Growers with small, steep or wet fields cannot get a tractor sprayer in, and spraying by knapsack is slow and exposes the worker. They need a battery-powered six-rotor crop-spraying drone that one person can bring in a pickup, set up without tools, refill and fly again. It works in rain and spray drift, carries farm chemicals, and is hosed off every evening.

We expect to build 120 a year. It is a middle-priced working machine: cost matters, but less than a lost day in the season. The maker is a small works with general machining, sheet-metal, welding, printing and assembly, and the usual outside suppliers of mouldings, castings, forgings, extrusions, circuit boards, coatings and drone components. It has no composite lay-up.

| Need | Target or limit |
|---|---|
| Spray tank | 20 L |
| Mass ready to fly, tank empty | 25 kg at most |
| Sortie from a full tank | 0.19 h at a mean draw of 4.1 kW, 20% of the charge left |
| Supply | 44.4 V nominal, to suit growers' chargers |
| Width over turning rotors | 2.85 m at most |
| Transport | stands in a bay 800 x 750 x 850 mm; any loose pieces 800 mm long at most |
| Setting up | one person, no tools |
| Swath, flying 2.5 m up | 4 m at least |
| Area from one tank, at 7 m/s | 1.6 ha at least |
| Spray tips | ISO 10625 sizes, replaceable |
| Hard landing, full tank | twice the weight, all on one side |
| Electrical fault in one drive | the others keep running; controlled descent |
| Weather | rain and hosing do no harm |

## Design

**Forty-eight kilograms at take-off**

With no composite lay-up, the frame is aluminium. I estimate 28 kg empty, so everything is sized for 48 kg with a full tank. Each rotor lifts 48 x 9.81 / 6 = 79 N, allowing for a 7° lean. Full thrust is 140 N; arms are designed for 150 N. A landing on one side puts 2 x 471 / 2 = 471 N on each of two legs.

**The main choices**

| Choice | Taken | Weighed | Why it loses |
|---|---|---|---|
| Rotor | 812 mm (32 in) | 914 mm (36 in) | With the same 72 mm between discs it spans 2.88 m |
| | | 711 mm (28 in) | Ideal power rises by 812/711, or 14% |
| Tank | Slung between the legs | Inside the body | Liquid sits among the electrics, in the arms' load path |
| Structure | Aluminium frame, loose cover | Load-bearing nylon shell | In damp nylon, at about 1.5 GPa, a 58/52 mm stub bends about 18 times as far as the 48 x 2 mm aluminium tube |
| Arms | Plug in | Fold sideways | 630 mm of arm and pod folds along a 320 mm side, so arms overlap |
| Nozzles | One block under the keel | On the arms | Every sprayed arm needs a wet joint beside its power plug |

The discs span 2,575 mm.

**A skin that carries no flight load**

Two plates, a 2.5 mm floor and a 3 mm deck, stand 64 mm apart on six arm blocks. At a block's outer face an arm brings 150 N x 0.74 m = 111 N m, which the plates take edgewise as 1.7 kN. The root tube sees 111,000 / 3,190 mm³ = 35 MPa. Each block has two dowels: the outer takes shear, the inner runs in a slot, sets direction and also locates the root tube.

The nylon shell grows with heat and damp, so it floats on soft sleeves. An upstand inside the lid's gasket keeps water from the opening; a membrane vent lets the barometer breathe.

**Arms that come off by hand**

A spigot slides 64 mm into a socket and a knurled M58 x 1.5 collar draws it home. It bears on lands of 40 and 43 mm, about 46 mm apart, which turn 86 N m into 1.9 kN. The lands meet only in the last 15 mm, so the arm can tilt while being offered up. Two key pins set the motor upright, 90° apart on anticlockwise arms and 120° on clockwise ones: an arm cannot seat in a socket of the wrong hand. The plug mates inside. The price is about ten turns per collar.

**Turning the rotors**

In hover the ideal power is 79 N x 7.9 m/s = 0.62 kW per rotor. At an assumed 65% efficiency that is 0.96 kW, or 3 N m at 3,050 rpm. A direct-drive 88 x 20 mm outrunner, rated 4 N m, does this without a gearbox. Full thrust takes 5.3 N m at 4,070 rpm and 67 A, within the 80 A controller but above the motor's rating, so only for short bursts.

The lower 6901 bearing is fixed and takes the lift; the upper slides on a preload spring. Blades pivot on 10 mm steel bushes sunk into yoke and hub plate, so their pull, estimated at 2 kN, does not shear the bolts. They fold, making a removed arm 690 mm long over its contacts.

**Landing on one side**

Legs splay 17°. At the socket's mouth, 143 mm inboard of the skid, 471 N gives 67 N m, or 145 MPa in a 20 x 2 mm tube. The 16 x 1.5 mm skid reaches 318 MPa if it lands on its tips. Both are 7075. Leg sockets pass a bush under the floor and stand against the deck. The tank lies in two cradles hung from leg clamps, so its weight reaches the frame through the legs and never loads the shell.

**Four fans under the keel**

Twenty litres in 9.5 minutes is 2.1 L/min. Two 01 tips and two 015 tips pass 1.96 L/min at 3 bar, so this needs 3.4 bar: 12 W of hydraulic power from a 50 W pump. Pointing 10° and 30° to each side, they cover 85°, which is 4.6 m from 2.5 m up, and pass inside the skids.

**Current and leads**

Two 11 Ah packs hold 977 Wh; 80% of that at 4.1 kW lasts 0.19 h. Each has a 200 A fuse and an anti-spark plug. The power board feeds each motor through its own 80 A fuse. Near each pack's plus terminal it carries a Hall sensor, which tells the flight controller what that pack gives. Leads run inside the arms, with slack in each pod so its cover can hang open. Sensor and pump leads leave through one gland. Hoses are 12 mm on suction and 8 mm on pressure.

**Making 120 a year**

| Pieces | Material | Process and what it asks |
|---|---|---|
| Shell; tank | PA6; HDPE | Rotational moulding: 3 mm walls, round corners, holes cut later |
| Lid | ASA | Thermoforming: open dome, stiffened by a hoop |
| Floor, deck, battery tray | 6061-T6 | Laser cut; fits reamed or drilled |
| Arm blocks, pods, skid tees, tank clamps | 6061-T6 | Milled, with cutter-sized corners |
| Sockets, collars, arm tips, motor bases, pod covers, bells | 6061-T6 | Turned |
| Spigots, leg sockets; yokes, hub plates | 7075-T6 | Turned; milled |
| Arms | 5052-H32 | Sheet rolled to a cone and welded |
| Root tubes; legs, skids | 6061-T6; 7075-T6 | Sawn from drawn tube |
| Blades, 1,440 a year | PA6-GF30 | Injection moulding, two hands, cored root |
| Motor shafts, pivot bushes | Stainless 303 | Turned |
| Tank cradles | 5052-H32 | Bent flat bar |
| Nozzle block; filler neck | Acetal; HDPE | Milled; turned |
| Antenna mast, battery stops | PA12 | Powder printed |

Frameless motors, bearings, controllers, packs, radios, sensors, pump, plugs, tips and fittings are bought.

**Putting it together and getting back in**

The floor, with blocks and power board, drops into the shell. Root tubes enter through the stubs and are bonded. The deck follows, then leg sockets, legs and skids. The tank comes complete from below, on four screws. The arms plug in next, followed by propellers, batteries and lid. Lifting the battery tray opens a 168 mm hatch to the power board, its fuses and the flight controller. The strainer unscrews as the drain.

**Against the brief**

| Target | Verdict |
|---|---|
| 20 L | To be tested; about 21 L estimated to the filler's lip |
| 25 kg | Missed: about 28.3 kg estimated |
| 0.19 h at 4.1 kW | To be tested; relies on the tank emptying and on forward flight. Hovering throughout would average about 4.6 kW, so forward flight must save a tenth, or the packs must grow |
| 44.4 V | Met |
| 2.85 m wide | Met, 2.58 m |
| Transport | Met: body 715 x 610 x 745 mm with its pump, arm 690 mm |
| One person, no tools | No tools: met, as collars, latch, straps and plugs work by hand. One person lifting the body: to be tested |
| 4 m swath | To be tested; 4.6 m by geometry, evenness under downwash unknown |
| 1.6 ha | To be tested; 1.8 ha before turns |
| ISO 10625 tips | Met |
| Hard landing | To be tested; stresses above |
| Drive fault | Separate fuses met; descent to be tested. With the opposite rotor idling, four must give 119 N each of 140, or 4.5 N m against the motor's rated 4: how long the windings bear this must first be worked out with the motor's maker |
| Rain and hosing | To be tested; the motors stand open to water, and need sealed bearings and coated windings and magnet rings, which the model doesn't specify yet |
| Farm chemicals | Not shown: solvent-based sprays can swell the polyurethane hoses and the cap's EPDM gasket, so both must be soaked in the growers' products, and changed if they swell |
| Middle price | Not costed |

The excess mass is the price of aluminium. Arms, root tubes, legs and skids weigh only about 3.1 kg together, so bought carbon tube cannot save the missing 3.3 kg: will the buyer take 28.3 kg? If not, a lighter and dearer frame, which the model doesn't have, must be designed afresh before release. Full thrust needs most of the packs' voltage, so it may fade as they discharge, though the tank empties too. On all six rotors at once it would draw 6 x 67 = 402 A, which leaves the two 200 A pack fuses and plugs no margin, so the flight controller caps the six drives at 320 A together, or 160 A a pack. This costs some climb: it leaves about 120 N a rotor, 1.5 times the full weight. Four rotors at 119 N, after a drive fault, take about 210 A and stay under the cap. If one fuse opens, the other pack takes the whole load; the lost pack's sensor then reads nothing, and the cap drops to 180 A, of which hovering with a full tank takes 154 A. Both caps and the pack sensors have to be tested before release, above all whether the cap drops before the second fuse opens. At 1.7 L/min a full tank takes 11.8 minutes, which eats into the reserve; low rates are for part loads. The compass shares the space under the lid with the battery leads, so the flight controller corrects it by the two packs' measured currents; each machine is tied down and run up once to set this. The error that remains has to be tested.

design.py (build123d, millimetres) builds the pieces and their assembly, and ends with product, the parts list, where each made piece names the folder of its shop programs. Its other words: bodies: what moves as one, the first standing still; joins: how the copies of a body hold; joints: a tree, each at 0 in the pose drawn; stops: copies that meet at the end of a range; cables: drawn only; order: each copy with the way it comes from, and how far; show: about six seconds of the product at work; carries: the load of its use; yearly: how many are made in a year; spec: the ratings, loads, sizes and flows of such a product; drives: what moves each axis; tools: tool points with their payload; balances: it walks, flies, swims or balances. Part 1 of 4:

FILE: design.py
"""Six-rotor crop sprayer with a 20 litre tank. The red arm is the nose and points along +x."""

import math
from functools import cache

from build123d import *


def sin(angle):
    return math.sin(math.radians(angle))


def cos(angle):
    return math.cos(math.radians(angle))


def tan(angle):
    return math.tan(math.radians(angle))


def polar(radius, angle):
    return radius * cos(angle), radius * sin(angle)


# ---------------------------------------------------------------- layout
# Names in _S are distances along an arm from the point where the six axes meet; names in _T, up a leg from its skid.
ARMS = 6
RISE = 7
CENTRE_Z = 590
MOTOR_S = 900
SKID_Y, SKID_Z, LEG_X, SPLAY = 272, 15, 114, 17
LEGS = [(1, 1), (-1, 1), (-1, -1), (1, -1)]
SIDES = (1, -1)
ROTOR_ANGLES = [78, 61, 90, 114, 2, 86]
SWUNG_BLADE, SWUNG_BY = (4, 0), 22
CLEAR = {3: 3.4, 4: 4.5, 5: 5.5, 6: 6.1}
PITCH = {3: 0.5, 4: 0.7, 5: 0.8, 6: 1}
CSK = 2.24  # ISO 10642 head, in screw diameters
LEAD_IN = 0.5

# ---------------------------------------------------------------- shell and lid
SHELL_WALL = 3
BELLY_Z, BELLY_R = 503, 70
SHELL_CURVE = [(135, 509), (165, 523), (193, 551), (213, 585), (216, 616), (209, 664)]
RIM_R, RIM_Z, RIM_ROUND = 202.5, 688, 6
OPENING_R, COAMING_R, COAMING_H = 178, 186, 11  # an upstand at 45 degrees keeps water from the opening
STUB_ROOT_S, STUB_END_S, STUB_ROOT_D, STUB_END_D = 170, 311, 65, 58
STUB_BLEND, STUB_ROUND, STUB_NOSE = 16, 6, 6
# The nylon shell grows with heat and damp, so it floats on soft sleeves round the root tubes and the leg sockets
STUB_BORE, STUB_SLEEVE, STUB_SLEEVE_L = 52.6, (53, 47), 16
LEG_HOLE_D, LEG_SLEEVE, LEG_SLEEVE_T, LEG_SLEEVE_L = 33, (36, 24), 519, 24
GLAND_AT, GLAND_D, BREATHER_AT, BREATHER_D, WEEP_D = (-30, 40), 20, (30, 40), 12, 3
BELLY_HOLES = {GLAND_D + 0.2: GLAND_AT, BREATHER_D + 0.2: BREATHER_AT, WEEP_D: (0, 0)}
LID_WALL = 2.2  # drawn from 0.093 inch sheet
LID_EDGE, LID_KNEE, LID_LAND = (198, 692), (170, 711), 0.3
LID_CURVE = [(100, 734), (0, 743)]
HOOP_R, HOOP_T, HOOP_H = 156, 3, 22
GASKET_R, GASKET_T = (187, 198), 6  # the lid's edge squeezes it by a third
LATCH_ANGLE, HINGE_ANGLE = 30, 210
LEAF_T, LEAF_W, STRAP_W, KNUCKLE_R, KNUCKLE_PIN = 1.5, 20, 10, 3.5, 3
HINGE_ALONG, LATCH_ALONG, CATCH_RISE, CATCH_D = 28, 23, 12, 4
FLANK_SCREWS, LID_SCREWS = (4, 12), (24, 32)
LID_OPEN, LATCH_OPEN = 190.9, 60  # the lid folds right back on to two arms

# ---------------------------------------------------------------- inner frame
FLOOR_T, DECK_T, PLATE_R, PLATE_FLAT = 2.5, 3, 172, 154
FLOOR_Z, DECK_Z = 574, 638
ARM_BLOCK_R, ARM_BLOCK, ARM_BLOCK_ROUND = 128, (66, 56, DECK_Z - FLOOR_Z), 2
ARM_POCKET, ARM_POCKET_ROUND, WEB_WINDOW_D = (46, 50), 8.5, 32
PLATE_SCREWS, PLATE_TAP, PLATE_DRILL = [(x, y) for x in (28, -28) for y in (22, -22)], 9.5, 12
DOWEL_X, DOWEL_D, DOWEL_L, DOWEL_DRILL = 28, 4, 10, 8.5
# The outer dowel (ISO 2338 m6) slips into a reamed hole of the floor, places the block and takes its shear; the inner one only clocks it, in a slot along the arm
DOWEL_SEAT, DOWEL_SLOT_L = DOWEL_D + 0.02, 6
TRAY_SCREW_R, TRAY_TAP, TRAY_DRILL = 100, 7, 9
TUBE_D, TUBE_WALL, TUBE_S = 48, 2, 90
TUBE_BORE = TUBE_D - 2 * TUBE_WALL
TUBE_SEAT = TUBE_D + 0.1  # bonded
# A notch in the root tube meets the block's inner dowel, which sets its depth and stands it upright.
NOTCH_S, NOTCH_W = (ARM_BLOCK_R - DOWEL_X) / cos(RISE) - TUBE_BORE / 2 * tan(RISE), DOWEL_D + 0.05
FLOOR_PORT_D, POST_TAB_W, WINDOW_D, FLOOR_WINDOWS = 160, 12, 38, [(0, s * 118) for s in SIDES]
PORT_HOLE, PORT_BORE, FLOOR_PORTS = 16, 12, [polar(104, a) for a in (150, 330)]
HATCH_D, MAST_BORE, MAST_HOLE = 168, 8, 12
TRAY_T, TRAY_TIP, TRAY_CORNER, TRAY_ROUND = 2, 108, (82, 91.5), 8

# ---------------------------------------------------------------- arm coupling
SOCKET_S, HEAD_S, HEAD_END_S, MOUTH_S = 250, 312, 318.5, 336
PILOT_D, PILOT_S, HEAD_D = 40, 272, 62
LAND_D, LAND_S, NOSE_D, NOSE_L, SHANK_D, SHANK_S = 43, 321, 37, 6, 38.6, (287, 317)
SOCKET_STEPS = [(LAND_D, 319), (40.8, 315), (40.8, 294), (PILOT_D, 291)]
THREAD_D, THREAD_PITCH, RELIEF_D, RELIEF_W = 58, 1.5, 55.4, 3
SOCKET_TAIL_D, SOCKET_STOP_D, SOCKET_STOP = TUBE_BORE - 0.2, 36, 4
KEY_D, KEY_L, KEY_S, KEYWAY_R, KEYWAY_DEEP = 4, 6, 324, 24, 14.5  # the keys find their ways before the contacts meet
# Two keys, 90 degrees apart on an anticlockwise arm and 120 on a clockwise one: an arm goes only into a socket of its own hand.
KEY_ANGLES = {1: (135, 225), -1: (120, 240)}
KEY_HOLE = KEY_D - 0.03
SPIGOT_BORE, SHOULDER_D, SHOULDER_END_S, SLEEVE_D, SLEEVE_END_S = 34, 55.5, 340, 51, 413
TAIL_BORE, TAIL_END_S, RECESS_D, RECESS_S = 40.5, 463, 47, (346, 408)
ORING_BORE, ORING_CORD, ORING_S, GROOVE_D, GROOVE_W = 36, 2, 281, 36.8, 2.7
COLLAR_S, COLLAR_END_S, COLLAR_D, COLLAR_WAIST_D, COLLAR_WAIST = 319, 344, 66, 63, 8.5
DRAG_BORE, DRAG_S, COLLAR_MOUTH_D = 55, 320.4, 58.6  # an O-ring in the thread's relief keeps the collar from shaking loose
THREAD_S = HEAD_END_S + RELIEF_W
PLUG_L, PLUG_FLANGE_D, PLUG_FLANGE_T, INSERT_KEY_DEEP = 16, 36.8, 1.5, 2.2
ARM_S, ARM_TIP_S, ARM_END_S = SLEEVE_END_S, 795, 842
ARM_ROOT_D, ARM_TIP_D, ARM_WALL, ARM_GLUE = 48, 34, 1.5, 0.1
ARM_SEAT_D, TIP_BORE, TIP_S = 30, 25, 760
# Pins in one line underneath clock every bonded joint: socket and receptacle to root tube, plug to spigot, spigot and tip to arm.
ARM_PIN_D, ARM_PIN_L, SOCKET_PIN_L, ARM_PIN_HOLE = 3, 4, 6, 3.05
SOCKET_PIN_S, PLUG_PIN_S, ARM_PIN_S, TIP_PIN_S = 258, 276.5, 438, 778
CLOCK_S, CLOCK_HOLE = 814, 3.1


def arm_d(s, inside=0):
    """The tapered arm's diameter, or what lies so far under its skin."""
    return ARM_ROOT_D - (ARM_ROOT_D - ARM_TIP_D) * (s - ARM_S) / (ARM_TIP_S - ARM_S) - 2 * inside


ROOT_TUBE = [(TUBE_BORE, 0, 0.3), (TUBE_D, 0, 0.8), (TUBE_D, HEAD_S - TUBE_S), (TUBE_BORE, HEAD_S - TUBE_S)]
SOCKET = [(d, s - SOCKET_S, *c) for d, s, *c in [
    (SOCKET_STOP_D, SOCKET_S), (SOCKET_TAIL_D, SOCKET_S, 0.8), (SOCKET_TAIL_D, HEAD_S), (HEAD_D, HEAD_S, 0.8), (HEAD_D, HEAD_END_S), (RELIEF_D, HEAD_END_S), (RELIEF_D, THREAD_S),
    (THREAD_D, THREAD_S), (THREAD_D, MOUTH_S, 1.2), (LAND_D, MOUTH_S, 1), *SOCKET_STEPS, (PILOT_D, SOCKET_S + SOCKET_STOP), (SOCKET_STOP_D, SOCKET_S + SOCKET_STOP)]]
SPIGOT = [(d, s - PILOT_S, *c) for d, s, *c in [
    (SPIGOT_BORE, PILOT_S, 0.4), (NOSE_D, PILOT_S), (PILOT_D - 0.04, PILOT_S + NOSE_L), (PILOT_D - 0.04, ORING_S), (GROOVE_D, ORING_S), (GROOVE_D, ORING_S + GROOVE_W), (PILOT_D - 0.04, ORING_S + GROOVE_W),
    (PILOT_D - 0.04, SHANK_S[0]), (SHANK_D, SHANK_S[0]), (SHANK_D, SHANK_S[1]), (PILOT_D - 0.04, SHANK_S[1]), (LAND_D - 0.04, LAND_S), (LAND_D - 0.04, MOUTH_S),
    (SHOULDER_D, MOUTH_S, 0.4), (SHOULDER_D, SHOULDER_END_S), (SLEEVE_D, SHOULDER_END_S), (SLEEVE_D, SLEEVE_END_S, 0.5),
    (arm_d(ARM_S, ARM_WALL + ARM_GLUE), ARM_S), (arm_d(TAIL_END_S, ARM_WALL + ARM_GLUE), TAIL_END_S, 0.4), (TAIL_BORE, TAIL_END_S, 0.3),
    (TAIL_BORE, RECESS_S[1]), (RECESS_D, RECESS_S[1]), (RECESS_D, RECESS_S[0]), (TAIL_BORE, RECESS_S[0]), (SPIGOT_BORE, SHOULDER_END_S)]]
COLLAR = [(d, s - COLLAR_S, *c) for d, s, *c in [
    (THREAD_D, THREAD_S), (COLLAR_MOUTH_D, THREAD_S), (COLLAR_MOUTH_D, COLLAR_S, 0.5), (COLLAR_WAIST_D, COLLAR_S, 0.5), (COLLAR_WAIST_D, COLLAR_S + COLLAR_WAIST), (COLLAR_D, COLLAR_S + COLLAR_WAIST + 1.5), (COLLAR_D, COLLAR_END_S, 1.5),
    (SLEEVE_D + 0.4, COLLAR_END_S, 0.4), (SLEEVE_D + 0.4, SHOULDER_END_S), (THREAD_D + 0.4, SHOULDER_END_S), (THREAD_D + 0.4, SHOULDER_END_S - RELIEF_W), (THREAD_D, SHOULDER_END_S - RELIEF_W)]]
ARM = [(arm_d(s, inside), s - ARM_S) for s, inside in ((ARM_S, 0), (ARM_TIP_S, 0), (ARM_TIP_S, ARM_WALL), (ARM_S, ARM_WALL))]
ARM_TIP = [(d, s - TIP_S, *c) for d, s, *c in [
    (TIP_BORE, TIP_S, 1), (arm_d(TIP_S, ARM_WALL + ARM_GLUE), TIP_S, 0.4), (arm_d(ARM_TIP_S, ARM_WALL + ARM_GLUE), ARM_TIP_S), (ARM_SEAT_D, ARM_TIP_S), (ARM_SEAT_D, ARM_END_S, 0.5), (TIP_BORE, ARM_END_S, 0.5)]]

# ---------------------------------------------------------------- pod and motor; z along the rotor, from the arm's axis
POD_D, POD_BORE, POD_H = 102, 97, 19
POD_NECK_X, POD_NECK_W, POD_NECK_ROUND, POD_CLAMP_D, POD_PORT_D = -54, 37, 6.5, 36, TIP_BORE
POD_END_X, POD_SEAT_X = ARM_TIP_S - MOTOR_S, ARM_END_S - MOTOR_S
LUG_W, LUG_L, LUG_TOP, LUG_ROUND, LUG_SCREW_Z, LUG_SEAT_D, LUG_SEAT_Y = 15, 12, 24, 6.5, 20, 6, 7
LUG_X = (POD_END_X + LUG_L / 2, -72)
POD_SLIT, POD_SLIT_END_X = 2, -60
POD_SCREW_ANGLES, POD_SCREW_Z = (0, 100, -100), 14
RIM_D, RIM_BORE, RIM_END, FLOOR_IN = POD_BORE - 0.08, 89, 9.5, 18
COVER_Z, BASE_Z = -22, 21
FIN_SLOT, FIN_DEEP, FIN_R, FIN_ROWS = 4, 2, 42, [s * y for s in SIDES for y in (9, 16, 23, 30)]
ESC_D, ESC_SINK, ESC_BOARD, ESC_SCREW_X, DRAIN_X, DRAIN_D = 78, 5, 1.6, 28, -41.5, 3
# The controller's sockets: place and heading of the mouth; width and length of the plug, its body and the socket's nose
ESC_PLUGS = {"Phase plug": ((-16, 0), 90, (9, 23, 14, 8)), "Controller plug": ((16, 0), -90, (10.4, 21, 14, 8)), "Signal plug": ((32, -2), -90, (5, 7, 8, 4))}
PHASE_PITCH, ESC_SOCKET_L = 7, 6
BEARING_BORE, BEARING_D, BEARING_W, BEARING_RINGS, BEARING_TRACK = 12, 24, 6, (15.8, 16.4), (15, 1.6)  # 6901
# The lower bearing is fixed (K7) and takes the lift. The upper one slides (H7), and a wave spring under it sets the preload
BEARING_SEAT, SLIDING_SEAT, SHAFT_D, PRELOAD_SPRING = BEARING_D - 0.005, BEARING_D + 0.01, BEARING_BORE + 0.005, (23.6, 19.6)
WAVE_T, WAVE_GAP, WAVE_BITE, WAVES = 0.3, 1, 0.1, 3
TOWER_TOP, TOWER_FOOT_D, TOWER_BORE = 46, 36, 21
BEARING_Z = (BASE_Z, TOWER_TOP - BEARING_W)
SPACER_D, SPACER_BORE, SPACER_L, BELT_D, BELT_Z = 15, BEARING_BORE + 0.1, TOWER_TOP - BASE_Z - 2 * BEARING_W, TOWER_BORE - 0.6, (2.5, 4.5)
STATOR_D, STATOR_BORE, STATOR_Z, STATOR_H, SLOTS, POLES = 88, 32, 24.5, 20, 36, 42
RING_D, RING_BORE, RING_Z, RING_TOP, AIR_GAP = 96, 93, 23.5, 45.5, 0.6
PHASE_R, PHASE_HOLE, PHASE_ANGLES, PHASE_D, LEAD_D = 26, 8, (-28, 0, 28), 4.5, 5.5
BELL_D, BELL_Z, BELL_ROOF, BELL_TOP, BOSS_D, BOSS_TOP = 99, 23, 48, 51, 40, 60
VENTS, VENT_D, VENT_R, VENT_CHAMFER = 6, 16, 33, 0.3
SHAFT_SEAT_D, SHAFT_HEAD_D, SHAFT_HEAD_H, SHAFT_TAP, SHAFT_DRILL = 15, 19, 3, 11, 14
KEEPER_D, KEEPER_T = 15, 1.2  # DIN 9021 M5
SHAFT_END_Z = BASE_Z + 0.3  # the screw clamps both inner rings and their spacer

POD_COVER = [(0, COVER_Z), (POD_D, COVER_Z, 1.5), (POD_D, -POD_H), (RIM_D, -POD_H), (RIM_D, -RIM_END, 0.6), (RIM_BORE, -RIM_END), (RIM_BORE, -FLOOR_IN), (0, -FLOOR_IN)]
MOTOR_BASE = [(RIM_BORE, RIM_END), (RIM_D, RIM_END, 0.6), (RIM_D, POD_H), (POD_D, POD_H), (POD_D, BASE_Z, 0.8), (TOWER_FOOT_D, BASE_Z), (TOWER_FOOT_D, STATOR_Z),
              (STATOR_BORE - 0.05, STATOR_Z), (STATOR_BORE - 0.05, TOWER_TOP, 0.6), (SLIDING_SEAT, TOWER_TOP, 0.4), (SLIDING_SEAT, BEARING_Z[1] - WAVE_GAP), (TOWER_BORE, BEARING_Z[1] - WAVE_GAP),
              (TOWER_BORE, BASE_Z + BEARING_W), (BEARING_SEAT, BASE_Z + BEARING_W), (BEARING_SEAT, FLOOR_IN, 0.4), (RIM_BORE, FLOOR_IN)]
BELL = [(RING_D, BELL_Z, 0.4), (BELL_D, BELL_Z, 0.3), (BELL_D, BELL_TOP, 2.5), (BOSS_D, BELL_TOP), (BOSS_D, BOSS_TOP, 0.5), (SHAFT_SEAT_D, BOSS_TOP, 0.5),
        (SHAFT_SEAT_D, BELL_ROOF), (RING_BORE, BELL_ROOF), (RING_BORE, RING_TOP), (RING_D, RING_TOP)]
MOTOR_SHAFT = [(0, SHAFT_END_Z), (SHAFT_D, SHAFT_END_Z, 0.5), (SHAFT_D, TOWER_TOP), (SHAFT_SEAT_D + 0.04, TOWER_TOP, 0.3), (SHAFT_SEAT_D + 0.04, BOSS_TOP),
               (SHAFT_HEAD_D - 0.04, BOSS_TOP), (SHAFT_HEAD_D - 0.04, BOSS_TOP + SHAFT_HEAD_H, 0.6), (0, BOSS_TOP + SHAFT_HEAD_H)]
BEARING_SPACER = [(SPACER_BORE, 0), (SPACER_D, 0), (SPACER_D, BELT_Z[0]), (BELT_D, BELT_Z[0]), (BELT_D, BELT_Z[1], 0.4), (SPACER_D, BELT_Z[1]), (SPACER_D, SPACER_L, 0.3), (SPACER_BORE, SPACER_L, 0.4)]

# ---------------------------------------------------------------- propeller, 32 inch
PROP_R, PIVOT_R = 406, 35
HUB_L, HUB_W, YOKE_T, YOKE_BLOCK_L, HUB_PLATE_T = 98, 30, 6, 36, 3
HUB_SCREWS = [polar(15, 45 + 90 * k) for k in range(4)]  # four M4 on a 30 mm circle
EYE_R, NECK_W, NECK_L, ROOT_T, SHIM_D, SHIM_T = 14, 22, 24, 10, 24, 1
# The thick root is cored between three ribs. At each of the first rows, the web's underside and top over the chord: the pockets run out without a step
ROOT_WALL, ROOT_WEB = 3, [(-2, 2), (-0.3, 5.4), (-0.5, 6), (-1.8, 6)]
EYE_BORE, DRAG_SPRING = 10.2, (18, 10.4)
YOKE_H = YOKE_T + ROOT_T + 2 * SHIM_T + WAVE_GAP
BUSH_D, BUSH_SINK = 10, 1.5
BUSH_L = YOKE_H - YOKE_T + 2 * BUSH_SINK
PIVOT_BUSH = [(CLEAR[6], 0), (BUSH_D - 0.03, 0), (BUSH_D - 0.03, BUSH_L, 0.3), (CLEAR[6], BUSH_L)]
BLADE_Z = BOSS_TOP + YOKE_T + SHIM_T + ROOT_T / 2
# From the pivot, leading edge, chord, blade angle, thickness, height of the leading edge, flat at the nose, flat at the tail.
BLADE_ROWS = [(NECK_L, NECK_W / 2, NECK_W, 0, ROOT_T, 0, ROOT_T, ROOT_T), (38, 13, 28, 8, 7, 0.5, 4.4, 4.2), (56, 17, 44, 16, 5.4, 3.5, 2.2, 1.4), (82, 20, 61, 19, 4.4, 7, 1.4, 0.9),
              (115, 20, 60, 17.5, 4.4, 7, 1.2, 0.9), (160, 19, 54, 15, 4.2, 6.5, 1.2, 0.9), (210, 16.5, 46, 12.5, 3.8, 6.5, 1.2, 0.9), (260, 13.5, 37, 10.5, 3.2, 6.5, 1.2, 0.9),
              (310, 10, 28, 9, 2.6, 7, 1.1, 0.9), (348, 6.5, 19, 8, 2.2, 7.5, 1, 0.9), (PROP_R - PIVOT_R, 3.5, 11, 8, 1.8, 8, 1, 0.9)]
AEROFOIL = [(0, 0), (0.04, 0.4), (0.12, 0.75), (0.3, 1), (0.55, 0.85), (0.8, 0.45), (1, 0)]
_CORNER = Vector(YOKE_BLOCK_L / 2 - PIVOT_R, HUB_W / 2)
FOLD = math.degrees(math.atan2(_CORNER.Y, _CORNER.X) - math.asin(NECK_W / 2 / _CORNER.length))

# ---------------------------------------------------------------- landing gear
LEG_D, LEG_WALL, LEG_FOOT_T, LEG_TOP_T = 20, 2, 11, 539
LEG_SOCKET_T, LEG_SOCKET_D, LEG_BOLT_T = 489, 25, (26, 502)
# The socket passes a bush under the floor and stands against the deck, so that the two plates take the leg's moment edgewise
LEG_SEAT_T, LEG_SOCKET_BORE, LEG_CAP, LEG_TAP, LEG_DRILL = (DECK_Z - SKID_Z) / cos(SPLAY), 18, 22, 11, 14
LEG_BUSH_D, LEG_BUSH_H, LEG_PORT_D, LEG_BUSH_SCREWS = 45, 8, 27.4, [polar(18.5, a) for a in (90, 210, 330)]
LEG_SOCKET = [(d, t - LEG_SOCKET_T, *c) for d, t, *c in [
    (LEG_D + 0.1, LEG_SOCKET_T, 0.5), (LEG_SOCKET_D, LEG_SOCKET_T, 0.8), (LEG_SOCKET_D, LEG_SEAT_T + 5), (0, LEG_SEAT_T + 5), (0, LEG_SEAT_T - LEG_CAP),
    (LEG_SOCKET_BORE, LEG_SEAT_T - LEG_CAP), (LEG_SOCKET_BORE, LEG_TOP_T), (LEG_D + 0.1, LEG_TOP_T)]]
SKID_D, SKID_WALL, SKID_L = 16, 1.5, 534
TEE_L, TEE_BLOCK_L, TEE_W, TEE_UNDER, TEE_OVER, TEE_ROUND = 44, 26, 25, 11.5, 12, 7
TEE_SLEEVE_D, TEE_BRANCH_D, TEE_TOP = 21, 24, 38
FOAM_X, FOAM_L, FOAM_ROUND, FOAM_BORE = 138, 136, 8, SKID_D - 1

# ---------------------------------------------------------------- tank and spray system
TANK_WALL, TANK_ROUND = 3, 14
TANK_GAP, INSERT_D, INSERT_L, INSERT_FLANGE_D, INSERT_FLANGE = 16.5, 11, 14, 22, 2
TANK_SIDE = [(-217, 249), (-102, 194), (126, 194), (302, 361), (300, 372), (135, 414), (-104, 410), (-217, 380)]
TANK_PLAN = [(-219, 56), (-115, 176), (130, 176), (274, 66), (305, 22)]
TANK_FRONT = [(50, 192), *[(SKID_Y - (z - SKID_Z) * tan(SPLAY) - TANK_GAP / cos(SPLAY), z) for z in (281, 380)], (80, 416)]
# Three pairs of spare inserts: on the back, on the snout and on the shoulders.
BACK_INSERT, SNOUT_INSERT, SHOULDER_INSERT = (40, 68), (144, 72), (71, 26)
NECK_AT, NECK_LEAN, NECK_ROUND, NECK_BLEND = (242, 0, 411), 15, 6, 3
NECK_D, NECK_PITCH, NECK_BORE, NECK_H, NECK_LIP, SPOUT_D, SPOUT_L = 110, 4, 80, 18, 3, 98, 34
CAP_D, CAP_SKIRT, CAP_TOP, CAP_GASKET_T, CAP_SQUEEZE = 134, 18, 6, 2, 0.4
BASKET_SEAT_D, BASKET_H = 84, 45
FILLER_NECK = [(BASKET_SEAT_D, 0, 0.5), (NECK_D, 0, 2.5), (NECK_D, -NECK_H, 2), (SPOUT_D, -NECK_H, 0.8), (SPOUT_D, -NECK_LIP), (BASKET_SEAT_D, -NECK_LIP)]
TANK_CLAMP_T, TANK_CLAMP_H, TANK_CLAMP_D = 310, 14, 26
PINCH_X, JAW_END, TANK_SCREW_X, TANK_CLAMP_END, TANK_CLAMP_JAW, TANK_CLAMP_SLIT = 16.5, 22, 29, 36, 9, 3
CRADLE_W, CRADLE_T, CRADLE_EDGE = 20, 2, 0.5  # round-edged flat bar, kind to hands and to the tank's wall
CLAMP_FOOT = TANK_GAP - INSERT_FLANGE - CRADLE_T
OUTLET_X, OUTLET_HOLE, OUTLET_D, OUTLET_L, OUTLET_DROP, LEVEL_HOLE = 54, 26, 32, 34, 15, 16
STRAINER_D, STRAINER_L, DRAIN_THREAD_D, DRAIN_PITCH, DRAIN_THREAD_L, DRAIN_RING = 16, 45, 22, 1.5, 9, 24
PUMP_X, PUMP_L, PUMP_D, PUMP_HEAD_L, PUMP_H = 166, 106, 76, 30, 40
PUMP_PORT_Y, PUMP_PORT_H, PORT_L = 13, 17, 14
PUMP_PLATE_T, PUMP_PLATE_X, PUMP_PLATE_W = 4, (45, 240), 60
PUMP_INSERTS = [(x, s * 21) for x in (56, 140) for s in SIDES]
PUMP_SCREWS = [(x, s * 14) for x in (180, 228) for s in SIDES]
PUMP_WINDOW = (98, 52, 24)
SUCTION, PRESSURE, HOSE_IN = (12, 8), (8, 5), 11
METER_AT, METER_D, METER_L, METER_H, METER_EARS, METER_INLET_H, EAR_T = (-9, 92), 60, 40, 32, 40, 74, 3
RADAR_X, RADAR_EARS, LEVEL_AT = 3, 36, (55, 22)
CLIP_X, CLIP_T, CLIP_W, CLIP_WAYS, TANK_LEAD_D = -50, 315, 12, (14, 19, 24, 29), 4
BLOCK_AT, BLOCK_L, BLOCK_H, BLOCK_EAR_X, BLOCK_EAR_T, BLOCK_SCREWS = -60, 24, 40, 32, 8, [(22, 15), (22, -15)]
# The four fans point down and spread across the track, 40 degrees wide inside and 25 outside: side by side they cover 85 degrees, which is 4.6 m from a height of 2.5 m,
# and pass inside the skids. A twist lets their edges overlap without meeting
NOZZLE_STEP, NOZZLE_TWIST, NOZZLE_R, NOZZLE_FEED_D = 20, 5, 62, 5
NOZZLE_ANGLES = [NOZZLE_STEP * (k - 1.5) for k in range(4)]
BLOCK_R = NOZZLE_R / cos(NOZZLE_STEP / 2)
BLOCK_W, FAN_Z = 2 * BLOCK_R * sin(2 * NOZZLE_STEP), BLOCK_H - BLOCK_R
NOZZLE_L, TIP_FLANGE, TIP_NUT_D, TIP_NUT_L = 16, 2, 18, 8
INNER_TIP, OUTER_TIP = (0.65, 1), (0.8, 1.6)  # orifice and slot of ISO 10625 sizes 01 and 015
GALLERY_Z, GALLERY_D, GALLERY_L = 10, 8, 64
FITTING_D, FITTING_L, FITTING_TAP, FITTING_DRILL, FITTING_FLATS = 10, 9, 10.5, 12.5, 17
PORT_CORD, PORT_SEAT_D = 1.5, 14.2  # each fitting squeezes an O-ring into a countersink

# ---------------------------------------------------------------- electrics
BATTERY, BATTERY_Y, BATTERY_LEAD_H, HEAT_PAD_T = (200, 91, 64), 48, 52, 1
BAND_Y, BAND_W, BAND_T, BAND_SLOT = 50, 20, 1.5, 4
STOP_L, STOP_W, STOP_H, STOP_PEG_X, PEG_D, PEG_HOLE = 50, 10, 16, 12, 5.5, 6
INLET_Y, INLET, INLET_EARS, INLET_POLE, INLET_FLANGE, INLET_DROP, INLET_NOSE, INLET_PLUG_H = 130, (18, 36), 25, 9, 3, 12, 12, 22
MAST_AT, MAST_H, GNSS_D, GNSS_H = (-138, -50), 37, 50, 14
RADIO_R, MODEM_ANGLE, RECEIVER_ANGLE, MODEM, RECEIVER = 146, 22, 158, (48, 28, 12), (44, 26, 11)
STANDOFF_L, STANDOFF_HOLE = 8, 4.2
BOARD_Z = FLOOR_Z - FLOOR_T + STANDOFF_L
POWER_R, POWER_T, POST_R, BOARD_HOLE = 78, 2, 71, 3.2
POWER_HOLES = [polar(POST_R, 360 / ARMS * k) for k in range(ARMS)]
XT90_R, XT90, XT90_NOSE, XT90_PITCH, XT90_HOLE, XT90_PLUG_H = 58, (10.4, 21, 8), 8, 11, 5, 14
PLUG_GRIP = 0.04
TERMINAL_AT, TERMINAL_D, TERMINAL_H, TERMINAL_L, TERMINAL_HOLE = (66, 11), 12, 8, 3, 8
LUG_T, LUG_END, MAIN_LEAD_D = 1.5, 23, 8.5  # 16 mm2 lugs and leads
CONE_WASHER = (11, 5.3, 1.2)  # DIN 6796 M5, pressed flat
PUMP_PLUG_AT, PUMP_SIGNAL_AT, REGULATOR_PLUG_AT = (-53, 36), (-53, 25), (52, -32)
CURRENT_SENSOR, CURRENT_SENSOR_AT = (12, 12, 5), (47, 7)  # over the board's track from each pack's plus terminal
PILOT_BOX, DAMPERS, DAMPER_D, DAMPER_H = (60, 42, 16), [(x, y) for x in (23, -23) for y in (14, -14)], 9, 8
REGULATOR_X, REGULATOR, REGULATOR_T = 139, (60, 50), 1.6
REGULATOR_HOLES, REGULATOR_PLUGS = [(x, y) for x in (26, -26) for y in (21, -21)], [(10, -20), (-10, -20)]
FRONT_RADAR_X, FRONT_RADAR, FRONT_RADAR_SCREWS = 114, (18, 88, 42), (39, -39)
# A key reaches the radar's screws through the first two; the leads of modem, regulator and receiver go down through them.
DECK_PORTS = [*[(FRONT_RADAR_X, y) for y in FRONT_RADAR_SCREWS], (-FRONT_RADAR_X, FRONT_RADAR_SCREWS[0])]
DECK_TOP, BOARD_TOP = DECK_Z + DECK_T, BOARD_Z + POWER_T
BATTERY_Z = DECK_TOP + TRAY_T + HEAT_PAD_T
STOP_Y = BATTERY_Y + BATTERY[1] / 2 + 1 + STOP_W / 2
BAND_X = BATTERY[0] / 2 + BAND_SLOT / 2 - 1

UP = (Align.CENTER, Align.CENTER, Align.MIN)
DOWN = (Align.CENTER, Align.CENTER, Align.MAX)
FLIP = Rot(180, 0, 0)


# ================================================================ places
def sector(k):
    return Rot(0, 0, 360 / ARMS * k)


def arm_at(k, s=0):
    """x along arm k, z parallel to its rotor."""
    return Pos(0, 0, CENTRE_Z) * sector(k) * Rot(0, -RISE, 0) * Pos(s, 0, 0)


def tube_at(k, s=0):
    """z along arm k, x toward the ground."""
    return arm_at(k, s) * Rot(0, 90, 0)


def pod_at(k, z=0):
    return arm_at(k, MOTOR_S) * Pos(0, 0, z)


def rotor_at(k, z=0):
    return pod_at(k, z) * Rot(0, 0, ROTOR_ANGLES[k])


def pivot_at(k, j, z):
    return rotor_at(k, z) * Rot(0, 0, 180 * j) * Pos(PIVOT_R, 0, 0)


def blade_at(k, j):
    return pivot_at(k, j, BLADE_Z) * Rot(0, 0, SWUNG_BY * ((k, j) == SWUNG_BLADE))


def radial(angle, radius, z):
    """z points outward."""
    return Rot(0, 0, angle) * Pos(radius, 0, z) * Rot(0, 90, 0)


def across(y, z=0, x=0):
    """z points along +y."""
    return Pos(x, y, z) * Rot(-90, 0, 0)


def leg_at(fore, side, t=0):
    """z up the leg, y outward."""
    return Pos(fore * LEG_X, side * SKID_Y, SKID_Z) * Rot(0, 0, 90 - 90 * side) * Rot(SPLAY, 0, 0) * Pos(0, 0, t)


def level_on_leg(leg, z):
    """Where a leg's axis passes this height: z up, y outward."""
    return leg_at(*leg, (z - SKID_Z) / cos(SPLAY)) * Rot(-SPLAY, 0, 0)


LEG_SEAT = Pos(0, 0, LEG_SEAT_T - LEG_SOCKET_T) * Rot(-SPLAY, 0, 0)
LEG_SCREWS = [level_on_leg(leg, DECK_Z) * Pos(0, 0, DECK_T) for leg in LEGS]
LEG_BUSHES = [level_on_leg(leg, FLOOR_Z - FLOOR_T - LEG_BUSH_H / 2) for leg in LEGS]
BUSH_SCREWS = [bush * Pos(*p, LEG_BUSH_H / 2 + FLOOR_T) for bush in LEG_BUSHES for p in LEG_BUSH_SCREWS]
# Through the skid, the leg's foot and the leg's top. The last lies fore and aft, where a landing strains the leg least.
GEAR_BOLTS = [(across(0), TEE_W), (across(0, LEG_BOLT_T[0]), TEE_BRANCH_D), (radial(0, 0, LEG_BOLT_T[1]), LEG_SOCKET_D)]
ARM_BLOCKS = [sector(k) * Pos(ARM_BLOCK_R, 0, FLOOR_Z) for k in range(ARMS)]
ARM_BLOCK_BORE = Pos(0, 0, CENTRE_Z - FLOOR_Z + ARM_BLOCK_R * tan(RISE)) * Rot(0, 90 - RISE, 0)
FLOOR_TAPS, DECK_TAPS = [Pos(*p) * FLIP for p in PLATE_SCREWS], [Pos(*p, ARM_BLOCK[2]) for p in PLATE_SCREWS]
DOWELS = [Pos(s * DOWEL_X, 0) * FLIP for s in SIDES]
WEB_WINDOW = across(ARM_BLOCK[1] / 2, ARM_BLOCK[2] / 2)
TRAY_TAP_AT = Pos(TRAY_SCREW_R - ARM_BLOCK_R, 0, ARM_BLOCK[2])
TRAY_SCREWS = [(s * TRAY_SCREW_R, 0) for s in SIDES]


def slope(start, toward):
    """On a straight stretch of the body's outline in the XZ plane: x up the slope, z out of the surface."""
    along = Vector(toward[0] - start[0], 0, toward[1] - start[1]).normalized()
    return Plane((start[0], 0, start[1]), x_dir=along, z_dir=(along.Z, 0, -along.X)).location


FLANK = slope(SHELL_CURVE[-1], (RIM_R, RIM_Z))
BRIM = slope(LID_EDGE, LID_KNEE)
KEEL = Pos(0, 0, TANK_SIDE[1][1]) * FLIP
CHIN, SNOUT, BACK = slope(*TANK_SIDE[2:4]), slope(*TANK_SIDE[4:6]), slope(*TANK_SIDE[5:7])
NECK = Pos(*NECK_AT) * Rot(0, NECK_LEAN, 0)
SPOUT = NECK * Pos(0, 0, -NECK_LIP)
HINGE, LATCH = Rot(0, 0, HINGE_ANGLE), Rot(0, 0, LATCH_ANGLE)
CATCH = Pos((FLANK * Pos(LATCH_ALONG, 0, KNUCKLE_R)).position + Vector(0, 0, CATCH_RISE))


def vee(side, x, up, face=0):
    """On the tank's V bottom, or on face 2, its shoulder: x forward, z out of the wall."""
    (y0, z0), (y1, z1) = TANK_FRONT[face:face + 2]
    along = Vector(0, side * (y1 - y0), z1 - z0).normalized()
    return Plane(Vector(x, side * y0, z0) + along * up, x_dir=(1, 0, 0), z_dir=(0, side * along.Z, -side * along.Y)).location


def tank_clamp_at(fore, side):
    return leg_at(fore, side, TANK_CLAMP_T) * Rot(0, 180 * (fore == side), 0)


PUMP_PLATE = CHIN * Pos(0, 0, INSERT_FLANGE)
PUMP = PUMP_PLATE * Pos(PUMP_X, 0, PUMP_PLATE_T)
METER = vee(-1, *METER_AT) * Pos(0, 0, INSERT_FLANGE)
RADAR = KEEL * Pos(RADAR_X, 0, INSERT_FLANGE) * Rot(0, 0, 90)
BLOCK = KEEL * Pos(BLOCK_AT, 0, INSERT_FLANGE)
LEVEL = vee(1, *LEVEL_AT)
OUTLET = KEEL * Pos(OUTLET_X, 0)
CLIP = leg_at(0, 1, CLIP_T) * across(INSERT_FLANGE - TANK_GAP, x=CLIP_X)
NOZZLES = [Pos(0, 0, FAN_Z) * Rot(a, 0, 0) * Pos(0, 0, NOZZLE_R) for a in NOZZLE_ANGLES]
NOZZLE_FEEDS = [NOZZLE_R - (GALLERY_Z - FAN_Z) / cos(a) for a in NOZZLE_ANGLES]
TIPS = [BLOCK * place * Pos(0, 0, NOZZLE_L) * Rot(0, 0, NOZZLE_TWIST) for place in NOZZLES]
BLOCK_INLET = across(BLOCK_W / 2, GALLERY_Z)
CLAMP_PINCH, CLAMP_STOP, CLAMP_SCREW = across(TANK_CLAMP_JAW, x=PINCH_X), radial(180, TANK_CLAMP_D / 2, 0), across(-TANK_CLAMP_SLIT / 2, x=TANK_SCREW_X)
CLAMPS = [tank_clamp_at(*leg) for leg in LEGS]
# What lies on the tank's inserts: the cradles' four ends, pump plate, flow meter, height radar, cable clip, nozzle block.
CRADLE_SEATS = [clamp * across(INSERT_FLANGE - TANK_GAP, x=TANK_SCREW_X) for clamp in CLAMPS]
PLATE_SEATS, BLOCK_SEATS = [PUMP_PLATE * Pos(*p) for p in PUMP_INSERTS], [BLOCK * Pos(*p) for p in BLOCK_SCREWS]
EAR_SEATS = [*[METER * Pos(s * METER_EARS, 0) for s in SIDES], *[RADAR * Pos(s * RADAR_EARS, 0) for s in SIDES], CLIP]
SPARE_INSERTS = [place for s in SIDES for place in (BACK * Pos(BACK_INSERT[0], s * BACK_INSERT[1]), SNOUT * Pos(SNOUT_INSERT[0], s * SNOUT_INSERT[1]), vee(s, *SHOULDER_INSERT, face=2))]
INSERTS = [*[seat * Pos(0, 0, -INSERT_FLANGE) for seat in (*CRADLE_SEATS, *PLATE_SEATS, *EAR_SEATS, *BLOCK_SEATS)], *SPARE_INSERTS]
TANK_HOLES = [(NECK_BORE, SPOUT), (OUTLET_HOLE, OUTLET), (LEVEL_HOLE, LEVEL), *[(INSERT_D, place) for place in INSERTS]]
SHELL_INSERTS = [turn * FLANK * Pos(x, 0) for turn in (HINGE, LATCH) for x in FLANK_SCREWS]
LID_HOLES = [turn * BRIM * Pos(x, 0) for turn in (HINGE, LATCH) for x in LID_SCREWS]
# Each pack has its own side of the deck, x outward, with its plus to the left.
PACK_SIDES = [Rot(0, 0, 90 * s) for s in SIDES]
INLETS = [side * Pos(INLET_Y, 0, DECK_TOP) for side in PACK_SIDES]
INLET_SCREWS = [inlet * Pos(0, s * INLET_EARS) for inlet in INLETS for s in SIDES]
TERMINALS = [side * Pos(TERMINAL_AT[0], s * TERMINAL_AT[1]) for side in PACK_SIDES for s in SIDES]
LUGS = [place * Pos(0, 0, BOARD_TOP + TERMINAL_H) for place in TERMINALS]
REGULATOR_ON_DECK = Pos(REGULATOR_X, 0, DECK_Z + STANDOFF_L)
REGULATOR_POSTS = [REGULATOR_ON_DECK * Pos(*p, -STANDOFF_L) for p in REGULATOR_HOLES]
MODEM_AT, RECEIVER_AT = [Rot(0, 0, a) * Pos(RADIO_R, 0, DECK_TOP) * Rot(0, 0, turn) for a, turn in ((MODEM_ANGLE, 90), (RECEIVER_ANGLE, -90))]
ESC = Pos(0, 0, -FLOOR_IN)
ESC_SOCKETS = {name: Pos(*spot, ESC_SINK + ESC_BOARD + size[0] / 2) * Rot(0, 0, heading) * Rot(0, 90, 0) for name, (spot, heading, size) in ESC_PLUGS.items()}
DECK_PEGS = [*[(x * STOP_PEG_X, y * STOP_Y) for x in SIDES for y in SIDES], *[(MAST_AT[0] + s * STOP_PEG_X, MAST_AT[1]) for s in SIDES]]


def plan(place):
    return place.position.X, place.position.Y


# ================================================================ common features
def corners(profile):
    """A turned profile of (diameter, z) or (diameter, z, chamfer) as (radius, z) points."""
    points, out = [Vector(p[0] / 2, p[1]) for p in profile], []
    for k, (p, at) in enumerate(zip(profile, points)):
        out += [at + (points[j % len(points)] - at).normalized() * p[2] for j in (k - 1, k + 1)] if len(p) > 2 else [at]
    return [(p.X, p.Y) for p in out]


def turned(profile):
    with BuildPart() as part:
        with BuildSketch(Plane.XZ):
            Polygon(*corners(profile), align=None)
        revolve(axis=Axis.Z)
    return part.part


def ring(outside, bore, height):
    with BuildPart() as part:
        with BuildSketch():
            Circle(outside / 2)
            Circle(bore / 2, mode=Mode.SUBTRACT)
        extrude(amount=height)
    return part.part


def tapped(d, thread, drilled):
    """A blind tapped hole, down from z = 0."""
    core = d - (1 if d == FITTING_D else PITCH[d])
    return turned([(0, 0), (d, 0), (d, -thread), (core, -thread), (core, -drilled), (0, -drilled - 0.3 * core)])


def drilled_hole(d, depth):
    """A blind hole with the drill's point, down from z = 0."""
    return turned([(0, 0), (d, 0), (d, -depth), (0, -depth - 0.3 * d)])


def led_in(d, depth, through=False):
    """A seat down from z = 0, with a lead-in at each mouth."""
    mouth = d + 2 * LEAD_IN
    return turned([(0, 0), (mouth, 0), (d, -LEAD_IN), *([(d, LEAD_IN - depth), (mouth, -depth)] if through else [(d, -depth)]), (0, -depth)])


def countersink(d, depth):
    return turned([(0, 0), (CSK * d, 0), (CLEAR[d], (CLEAR[d] - CSK * d) / 2), (CLEAR[d], -depth), (0, -depth)])


def moved_in(curve, wall):
    """A profile curve, a wall's thickness to its left."""
    return Edge.make_spline([curve @ (k / 12) + (curve % (k / 12)).rotate(Axis.Z, 90) * wall for k in range(13)], tangents=[curve % 0, curve % 1])


# ================================================================ body
@cache
def shell_body(wall=0):
    """The closed body as it leaves the mould, or the room inside it."""
    lean = Vector(RIM_R, RIM_Z) - Vector(*SHELL_CURVE[-1])
    bowl = moved_in(Edge.make_spline([Vector(*p) for p in [(BELLY_R, BELLY_Z), *SHELL_CURVE]], tangents=[Vector(1, 0), lean]), wall)
    rim = bowl @ 1 + lean * ((RIM_Z - wall - (bowl @ 1).Y) / lean.Y)
    foot = Vector(COAMING_R - wall * tan(22.5), rim.Y)
    crest = foot + Vector(-COAMING_H, COAMING_H)
    with BuildPart() as hull:
        with BuildSketch(Plane.XZ) as half:
            with BuildLine():
                add(bowl)
                Polyline(bowl @ 1, rim, foot, crest, (0, crest.Y), (0, BELLY_Z + wall), bowl @ 0)
            make_face()
            for corner, radius in ((rim, RIM_ROUND - wall), (foot, 2 + wall), (crest, RIM_ROUND - wall)):
                fillet(half.vertices().sort_by_distance(corner)[0], radius)
        revolve(axis=Axis.Z)
    with BuildPart() as stub:
        with BuildSketch(Plane.XZ) as half:
            end = STUB_END_S - 1 - 0.8 * wall
            Polygon((0, STUB_ROOT_S), (STUB_ROOT_D / 2 - wall, STUB_ROOT_S), (STUB_END_D / 2 - wall, end), (0, STUB_END_S - 1 + STUB_NOSE - wall), align=None)
            fillet(half.vertices().sort_by(Axis.Y)[-2], STUB_ROUND - wall)
        revolve(axis=Axis.Z)
    with BuildPart() as body:
        add(hull.part.rotate(Axis.Z, 30))
        add([tube_at(k) * stub.part.rotate(Axis.Z, 45) for k in range(ARMS)])
        fillet([e for e in body.edges().filter_by(GeomType.BSPLINE) if e.bounding_box().size.Z < 1.2 * STUB_ROOT_D], STUB_BLEND + wall)
    return body.part


def make_shell():
    with BuildPart() as shell:
        add(shell_body())
        add(shell_body(SHELL_WALL), mode=Mode.SUBTRACT)
        with Locations((0, 0, RIM_Z)):
            Cylinder(OPENING_R, 2 * COAMING_H, align=UP, mode=Mode.SUBTRACT)
        with Locations(*[tube_at(k, STUB_END_S) for k in range(ARMS)]):
            Cylinder(STUB_BORE / 2, 2 * STUB_SLEEVE_L, mode=Mode.SUBTRACT)
        with Locations(*[leg_at(*leg, LEG_SOCKET_T) for leg in LEGS]):
            Cylinder(LEG_HOLE_D / 2, LEG_SLEEVE_T + 2 * LEG_SLEEVE_L - LEG_SOCKET_T, align=UP, mode=Mode.SUBTRACT)
        for d, place in BELLY_HOLES.items():
            with Locations((*place, BELLY_Z)):
                Cylinder(d / 2, 4 * SHELL_WALL, mode=Mode.SUBTRACT)
        with Locations(*SHELL_INSERTS):
            Cylinder(2, 3 * SHELL_WALL, mode=Mode.SUBTRACT)
    return shell.part


def lid_crown(wall):
    lean = (Vector(*LID_KNEE) - Vector(*LID_EDGE)).normalized()
    return moved_in(Edge.make_spline([Vector(*p) for p in [LID_KNEE, *LID_CURVE]], tangents=[lean, Vector(-1, 0)]), wall)


HOOP_Z = lid_crown(LID_WALL).find_intersection_points(Axis((HOOP_R, 0, 0), (0, 1, 0)))[0].Y - HOOP_H


def lid_dome(wall=0, skirt=0):
    crown = lid_crown(wall)
    lean = crown % 0
    foot = crown @ 0 - lean * (((crown @ 0).Y - LID_EDGE[1] + skirt) / lean.Y)
    with BuildPart() as dome:
        with BuildSketch(Plane.XZ):
            with BuildLine():
                add(crown)
                Polyline(crown @ 1, (0, foot.Y), foot, crown @ 0)
            make_face()
        revolve(axis=Axis.Z)
    return dome.part


def make_lid():
    with BuildPart() as lid:
        add(lid_dome())
        add(lid_dome(LID_WALL, 5), mode=Mode.SUBTRACT)
        Cylinder(LID_EDGE[0] - LID_LAND, 2 * LID_EDGE[1], align=UP, mode=Mode.INTERSECT)
        with Locations(*LID_HOLES):
            Cylinder(CLEAR[3] / 2, 4 * LID_WALL, mode=Mode.SUBTRACT)
    return lid.part


def make_lid_hoop():
    """Cemented on edge under the dome, it keeps the rim flat, so that hinge and latch press the gasket all round"""
    return ring(2 * HOOP_R, 2 * (HOOP_R - HOOP_T), HOOP_H)


def make_lid_gasket():
    return ring(2 * GASKET_R[1], 2 * GASKET_R[0], GASKET_T)


def make_lid_bracket(along):
    """The fixed half of hinge and latch: a leaf with two knuckles and their pin."""
    with BuildPart() as bracket:
        Box(along, LEAF_W, LEAF_T, align=(Align.MIN, Align.CENTER, Align.MIN))
        with Locations(across(0, KNUCKLE_R, along)):
            Cylinder(KNUCKLE_R, LEAF_W)
            Cylinder(KNUCKLE_R + 1, STRAP_W + 0.2, mode=Mode.SUBTRACT)
            Cylinder(KNUCKLE_PIN / 2, LEAF_W)
        with Locations(*[(x, 0) for x in FLANK_SCREWS]):
            Hole(CLEAR[3] / 2)
    return bracket.part


def lid_leaf():
    with BuildPart() as leaf:
        with Locations(BRIM * Pos(-4, 0)):
            Box(LID_SCREWS[-1] + 9, STRAP_W, LEAF_T, align=(Align.MIN, Align.CENTER, Align.MIN))
        with Locations(*[BRIM * Pos(x, 0) for x in LID_SCREWS]):
            Cylinder(CLEAR[3] / 2, 4 * LEAF_T, mode=Mode.SUBTRACT)
    return leaf.part


def make_hinge_strap():
    pin = FLANK * across(0, KNUCKLE_R, HINGE_ALONG)
    with BuildPart() as strap:
        with BuildSketch(Plane.XZ):
            web = [(BRIM * Pos(-2, 0, 0)).position, pin.position, pin.position + Vector(0, 0, KNUCKLE_R - 0.5), (BRIM * Pos(4, 0, LEAF_T)).position]
            Polygon(*[(p.X, p.Z) for p in web], align=None)
        extrude(amount=STRAP_W / 2, both=True)
        add(lid_leaf())
        with Locations(pin):
            Cylinder(KNUCKLE_R, STRAP_W)
            Cylinder(KNUCKLE_PIN / 2 + 0.03, LEAF_W, mode=Mode.SUBTRACT)
    return strap.part

def make_latch_hook():
    """Its thumb spur lands on the base when it is open."""
    r = CATCH_D / 2
    with BuildPart() as hook:
        with BuildSketch(Plane(CATCH.position, x_dir=(1, 0, 0), z_dir=(0, -1, 0))):
            Polygon((0, -CATCH_RISE - 1), (r + 2, -CATCH_RISE), (r + 2, r + 1), (r + 1, r + 3), (-r - 5, r + 2), (-r - 5, r + 0.5), (0, r), (r, r), (r, -2 * r), (0, -4 * r), align=None)
        extrude(amount=STRAP_W / 2, both=True)
        with Locations(FLANK * Pos(LATCH_ALONG, 0, KNUCKLE_R) * Rot(0, LATCH_OPEN, 0) * Pos(0, 0, LEAF_T - KNUCKLE_R)):
            Box(7, STRAP_W, 2.5, align=(Align.MAX, Align.CENTER, Align.MIN))
        with Locations(FLANK * across(0, KNUCKLE_R, LATCH_ALONG)):
            Cylinder(KNUCKLE_R, STRAP_W)
            Cylinder(KNUCKLE_PIN / 2 + 0.03, LEAF_W, mode=Mode.SUBTRACT)
    return hook.part


def make_latch_keeper():
    with BuildPart() as keeper:
        add(lid_leaf())
        with Locations(BRIM * Pos(-6, 0)):
            Box(10, STRAP_W, 4, align=(Align.MIN, Align.CENTER, Align.MIN), mode=Mode.SUBTRACT)
        with Locations(CATCH * Pos(0, 0, -0.5)):
            Box(15, STRAP_W, 2, align=(Align.MAX, Align.CENTER, Align.CENTER))
        with Locations(CATCH * across(0)):
            Cylinder(CATCH_D / 2, STRAP_W)
        with Locations(BRIM):
            Box(40, LEAF_W, 5, align=DOWN, mode=Mode.SUBTRACT)
    return keeper.part


# ================================================================ inner frame
BLOCK_HOLES = [plan(block * Pos(*p)) for block in ARM_BLOCKS for p in PLATE_SCREWS]
FLOOR_HOLES = {DOWEL_SEAT: [plan(block * DOWELS[0]) for block in ARM_BLOCKS], STANDOFF_HOLE: POWER_HOLES}
DECK_HOLES = {CLEAR[6]: [*map(plan, LEG_SCREWS)], STANDOFF_HOLE: [*map(plan, REGULATOR_POSTS)]}


def plate_outline(middle_d, holes):
    """What floor and deck share, with the round holes of one of them."""
    with BuildSketch() as outline:
        Circle(PLATE_R)
        Rectangle(2 * PLATE_R + 2, 2 * PLATE_FLAT, mode=Mode.INTERSECT)
        Circle(middle_d / 2, mode=Mode.SUBTRACT)
        with PolarLocations(ARM_BLOCK_R, ARMS):
            Circle(WINDOW_D / 2, mode=Mode.SUBTRACT)
        for d, places in holes.items():
            with Locations(*places):
                Circle(d / 2, mode=Mode.SUBTRACT)
    return outline.sketch


def floor_outline():
    holes = {WINDOW_D: FLOOR_WINDOWS, PORT_HOLE: FLOOR_PORTS, LEG_PORT_D: [plan(level_on_leg(leg, FLOOR_Z - FLOOR_T / 2)) for leg in LEGS],
             CLEAR[4]: [*BLOCK_HOLES, *map(plan, BUSH_SCREWS)], CLEAR[3]: DECK_PORTS[:2]}
    with BuildSketch() as outline:
        add(plate_outline(FLOOR_PORT_D, holes))
        with PolarLocations(FLOOR_PORT_D / 2, ARMS):
            SlotCenterToCenter(FLOOR_PORT_D - 2 * POST_R, POST_TAB_W)
    return outline.sketch


def dowel_slot():
    """For the inner dowel of the nose arm's block."""
    with BuildSketch() as outline:
        with Locations(plan(ARM_BLOCKS[0] * DOWELS[1])):
            SlotOverall(DOWEL_SLOT_L, DOWEL_SEAT)
    return outline.sketch


def make_floor_plate():
    """Open under the power board, which stands on six tabs."""
    with BuildPart() as plate:
        extrude(floor_outline(), amount=FLOOR_T)
        for d, places in FLOOR_HOLES.items():
            with Locations(*places):
                Hole(d / 2)
        with BuildSketch(), PolarLocations(0, ARMS):
            add(dowel_slot())
        extrude(amount=FLOOR_T, mode=Mode.SUBTRACT)
    return plate.part


def deck_outline():
    with BuildSketch() as outline:
        add(plate_outline(HATCH_D, {PORT_HOLE: DECK_PORTS, PEG_HOLE: DECK_PEGS, MAST_HOLE: [MAST_AT], CLEAR[3]: TRAY_SCREWS}))
        with Locations(*[(x * BAND_X, y * BAND_Y) for x in SIDES for y in SIDES]):
            SlotCenterToCenter(BAND_W, BAND_SLOT, rotation=90, mode=Mode.SUBTRACT)
        with Locations(*map(plan, INLETS)):
            RectangleRounded(INLET[1] + 0.4, INLET[0] + 0.4, 1, mode=Mode.SUBTRACT)
    return outline.sketch


def make_deck():
    with BuildPart() as deck:
        extrude(deck_outline(), amount=DECK_T)
        with Locations(*[(*p, DECK_T) for p in BLOCK_HOLES]):
            CounterSinkHole(CLEAR[4] / 2, CSK * 4 / 2, counter_sink_angle=90)
        for d, places in {**DECK_HOLES, 3: [*map(plan, INLET_SCREWS)]}.items():
            with Locations(*places):
                Hole(d / 2)
    return deck.part


def tray_outline():
    with BuildSketch() as outline:
        x, y = TRAY_CORNER
        Polygon((TRAY_TIP, 0), (x, y), (-x, y), (-TRAY_TIP, 0), (-x, -y), (x, -y), align=None)
        fillet(outline.vertices(), TRAY_ROUND)
    return outline.sketch


def make_battery_tray():
    """Covers the deck's hatch, through which boards, fuses and plugs are changed, and leads the packs' heat into the frame and out along the arms."""
    with BuildPart() as tray:
        extrude(tray_outline(), amount=TRAY_T)
        with Locations(*[(*p, TRAY_T) for p in TRAY_SCREWS]):
            CounterSinkHole(CLEAR[3] / 2, CSK * 3 / 2, counter_sink_angle=90)
    return tray.part


def arm_block_outline():
    with BuildSketch() as outline:
        RectangleRounded(*ARM_BLOCK[:2], ARM_BLOCK_ROUND)
        RectangleRounded(*ARM_POCKET, ARM_POCKET_ROUND, mode=Mode.SUBTRACT)
    return outline.sketch


def make_arm_block():
    with BuildPart() as block:
        extrude(arm_block_outline(), amount=ARM_BLOCK[2])
        with Locations(ARM_BLOCK_BORE):
            Cylinder(TUBE_SEAT / 2, 2 * ARM_BLOCK[0], mode=Mode.SUBTRACT)
        with Locations(*FLOOR_TAPS, *DECK_TAPS):
            add(tapped(4, PLATE_TAP, PLATE_DRILL), mode=Mode.SUBTRACT)
        with Locations(TRAY_TAP_AT):
            add(tapped(3, TRAY_TAP, TRAY_DRILL), mode=Mode.SUBTRACT)
        with Locations(*DOWELS):
            add(drilled_hole(DOWEL_D - 0.03, DOWEL_DRILL), mode=Mode.SUBTRACT)
        with Locations(WEB_WINDOW):
            Cylinder(WEB_WINDOW_D / 2, ARM_BLOCK[1], align=DOWN, mode=Mode.SUBTRACT)
    return block.part


def pin_at(s, d, start):
    """Underneath, on a diameter d of a piece that starts at this distance along the arm."""
    return radial(0, d / 2, s - start)


def make_root_tube():
    with BuildPart() as tube:
        add(turned(ROOT_TUBE))
        with BuildSketch(Plane.YZ):
            SlotCenterToCenter(2 * (NOTCH_S - TUBE_S), NOTCH_W, rotation=90)
        extrude(amount=TUBE_D, mode=Mode.SUBTRACT)
        with Locations(pin_at(SOCKET_PIN_S, TUBE_D, TUBE_S)):
            Cylinder(ARM_PIN_HOLE / 2, 10, mode=Mode.SUBTRACT)
    return tube.part


# ================================================================ arms
def keyway_outline(angle):
    with BuildSketch() as outline:
        with Locations(polar(KEYWAY_R - 3, angle)):
            SlotCenterToCenter(6, KEY_D + 0.1, rotation=angle)
    return outline.sketch


SOCKET_PIN = pin_at(SOCKET_PIN_S, SOCKET_TAIL_D, SOCKET_S)
SPIGOT_PINS = [pin_at(PLUG_PIN_S, PILOT_D, PILOT_S), pin_at(ARM_PIN_S, arm_d(ARM_PIN_S, ARM_WALL), PILOT_S)]
ARM_PINS = [pin_at(s, arm_d(s), ARM_S) for s in (ARM_PIN_S, TIP_PIN_S)]
TIP_HOLES = [(ARM_PIN_HOLE, pin_at(TIP_PIN_S, arm_d(TIP_PIN_S, ARM_WALL), TIP_S)), (CLOCK_HOLE, pin_at(CLOCK_S, ARM_SEAT_D, TIP_S))]


def key_places(hand):
    return [radial(a, LAND_D / 2, KEY_S - PILOT_S) for a in KEY_ANGLES[hand]]


def make_socket(hand=1):
    with BuildPart() as socket:
        add(turned(SOCKET))
        for angle in KEY_ANGLES[hand]:
            extrude(Pos(0, 0, MOUTH_S - SOCKET_S) * keyway_outline(angle), amount=-KEYWAY_DEEP, mode=Mode.SUBTRACT)
        with Locations(SOCKET_PIN):
            Cylinder(ARM_PIN_HOLE / 2, 10, mode=Mode.SUBTRACT)
    return socket.part


def make_cw_socket():
    return make_socket(-1)


def make_spigot(hand=1):
    with BuildPart() as spigot:
        add(turned(SPIGOT))
        with Locations(*key_places(hand)):
            Cylinder(KEY_HOLE / 2, 12, mode=Mode.SUBTRACT)
        with Locations(*SPIGOT_PINS):
            Cylinder(ARM_PIN_HOLE / 2, 10, mode=Mode.SUBTRACT)
    return spigot.part


def make_cw_spigot():
    return make_spigot(-1)


def make_collar():
    """Knurled on its wide band."""
    return turned(COLLAR)


def make_arm():
    with BuildPart() as arm:
        add(turned(ARM))
        with Locations(*ARM_PINS):
            Cylinder(ARM_PIN_HOLE / 2, 10, mode=Mode.SUBTRACT)
    return arm.part
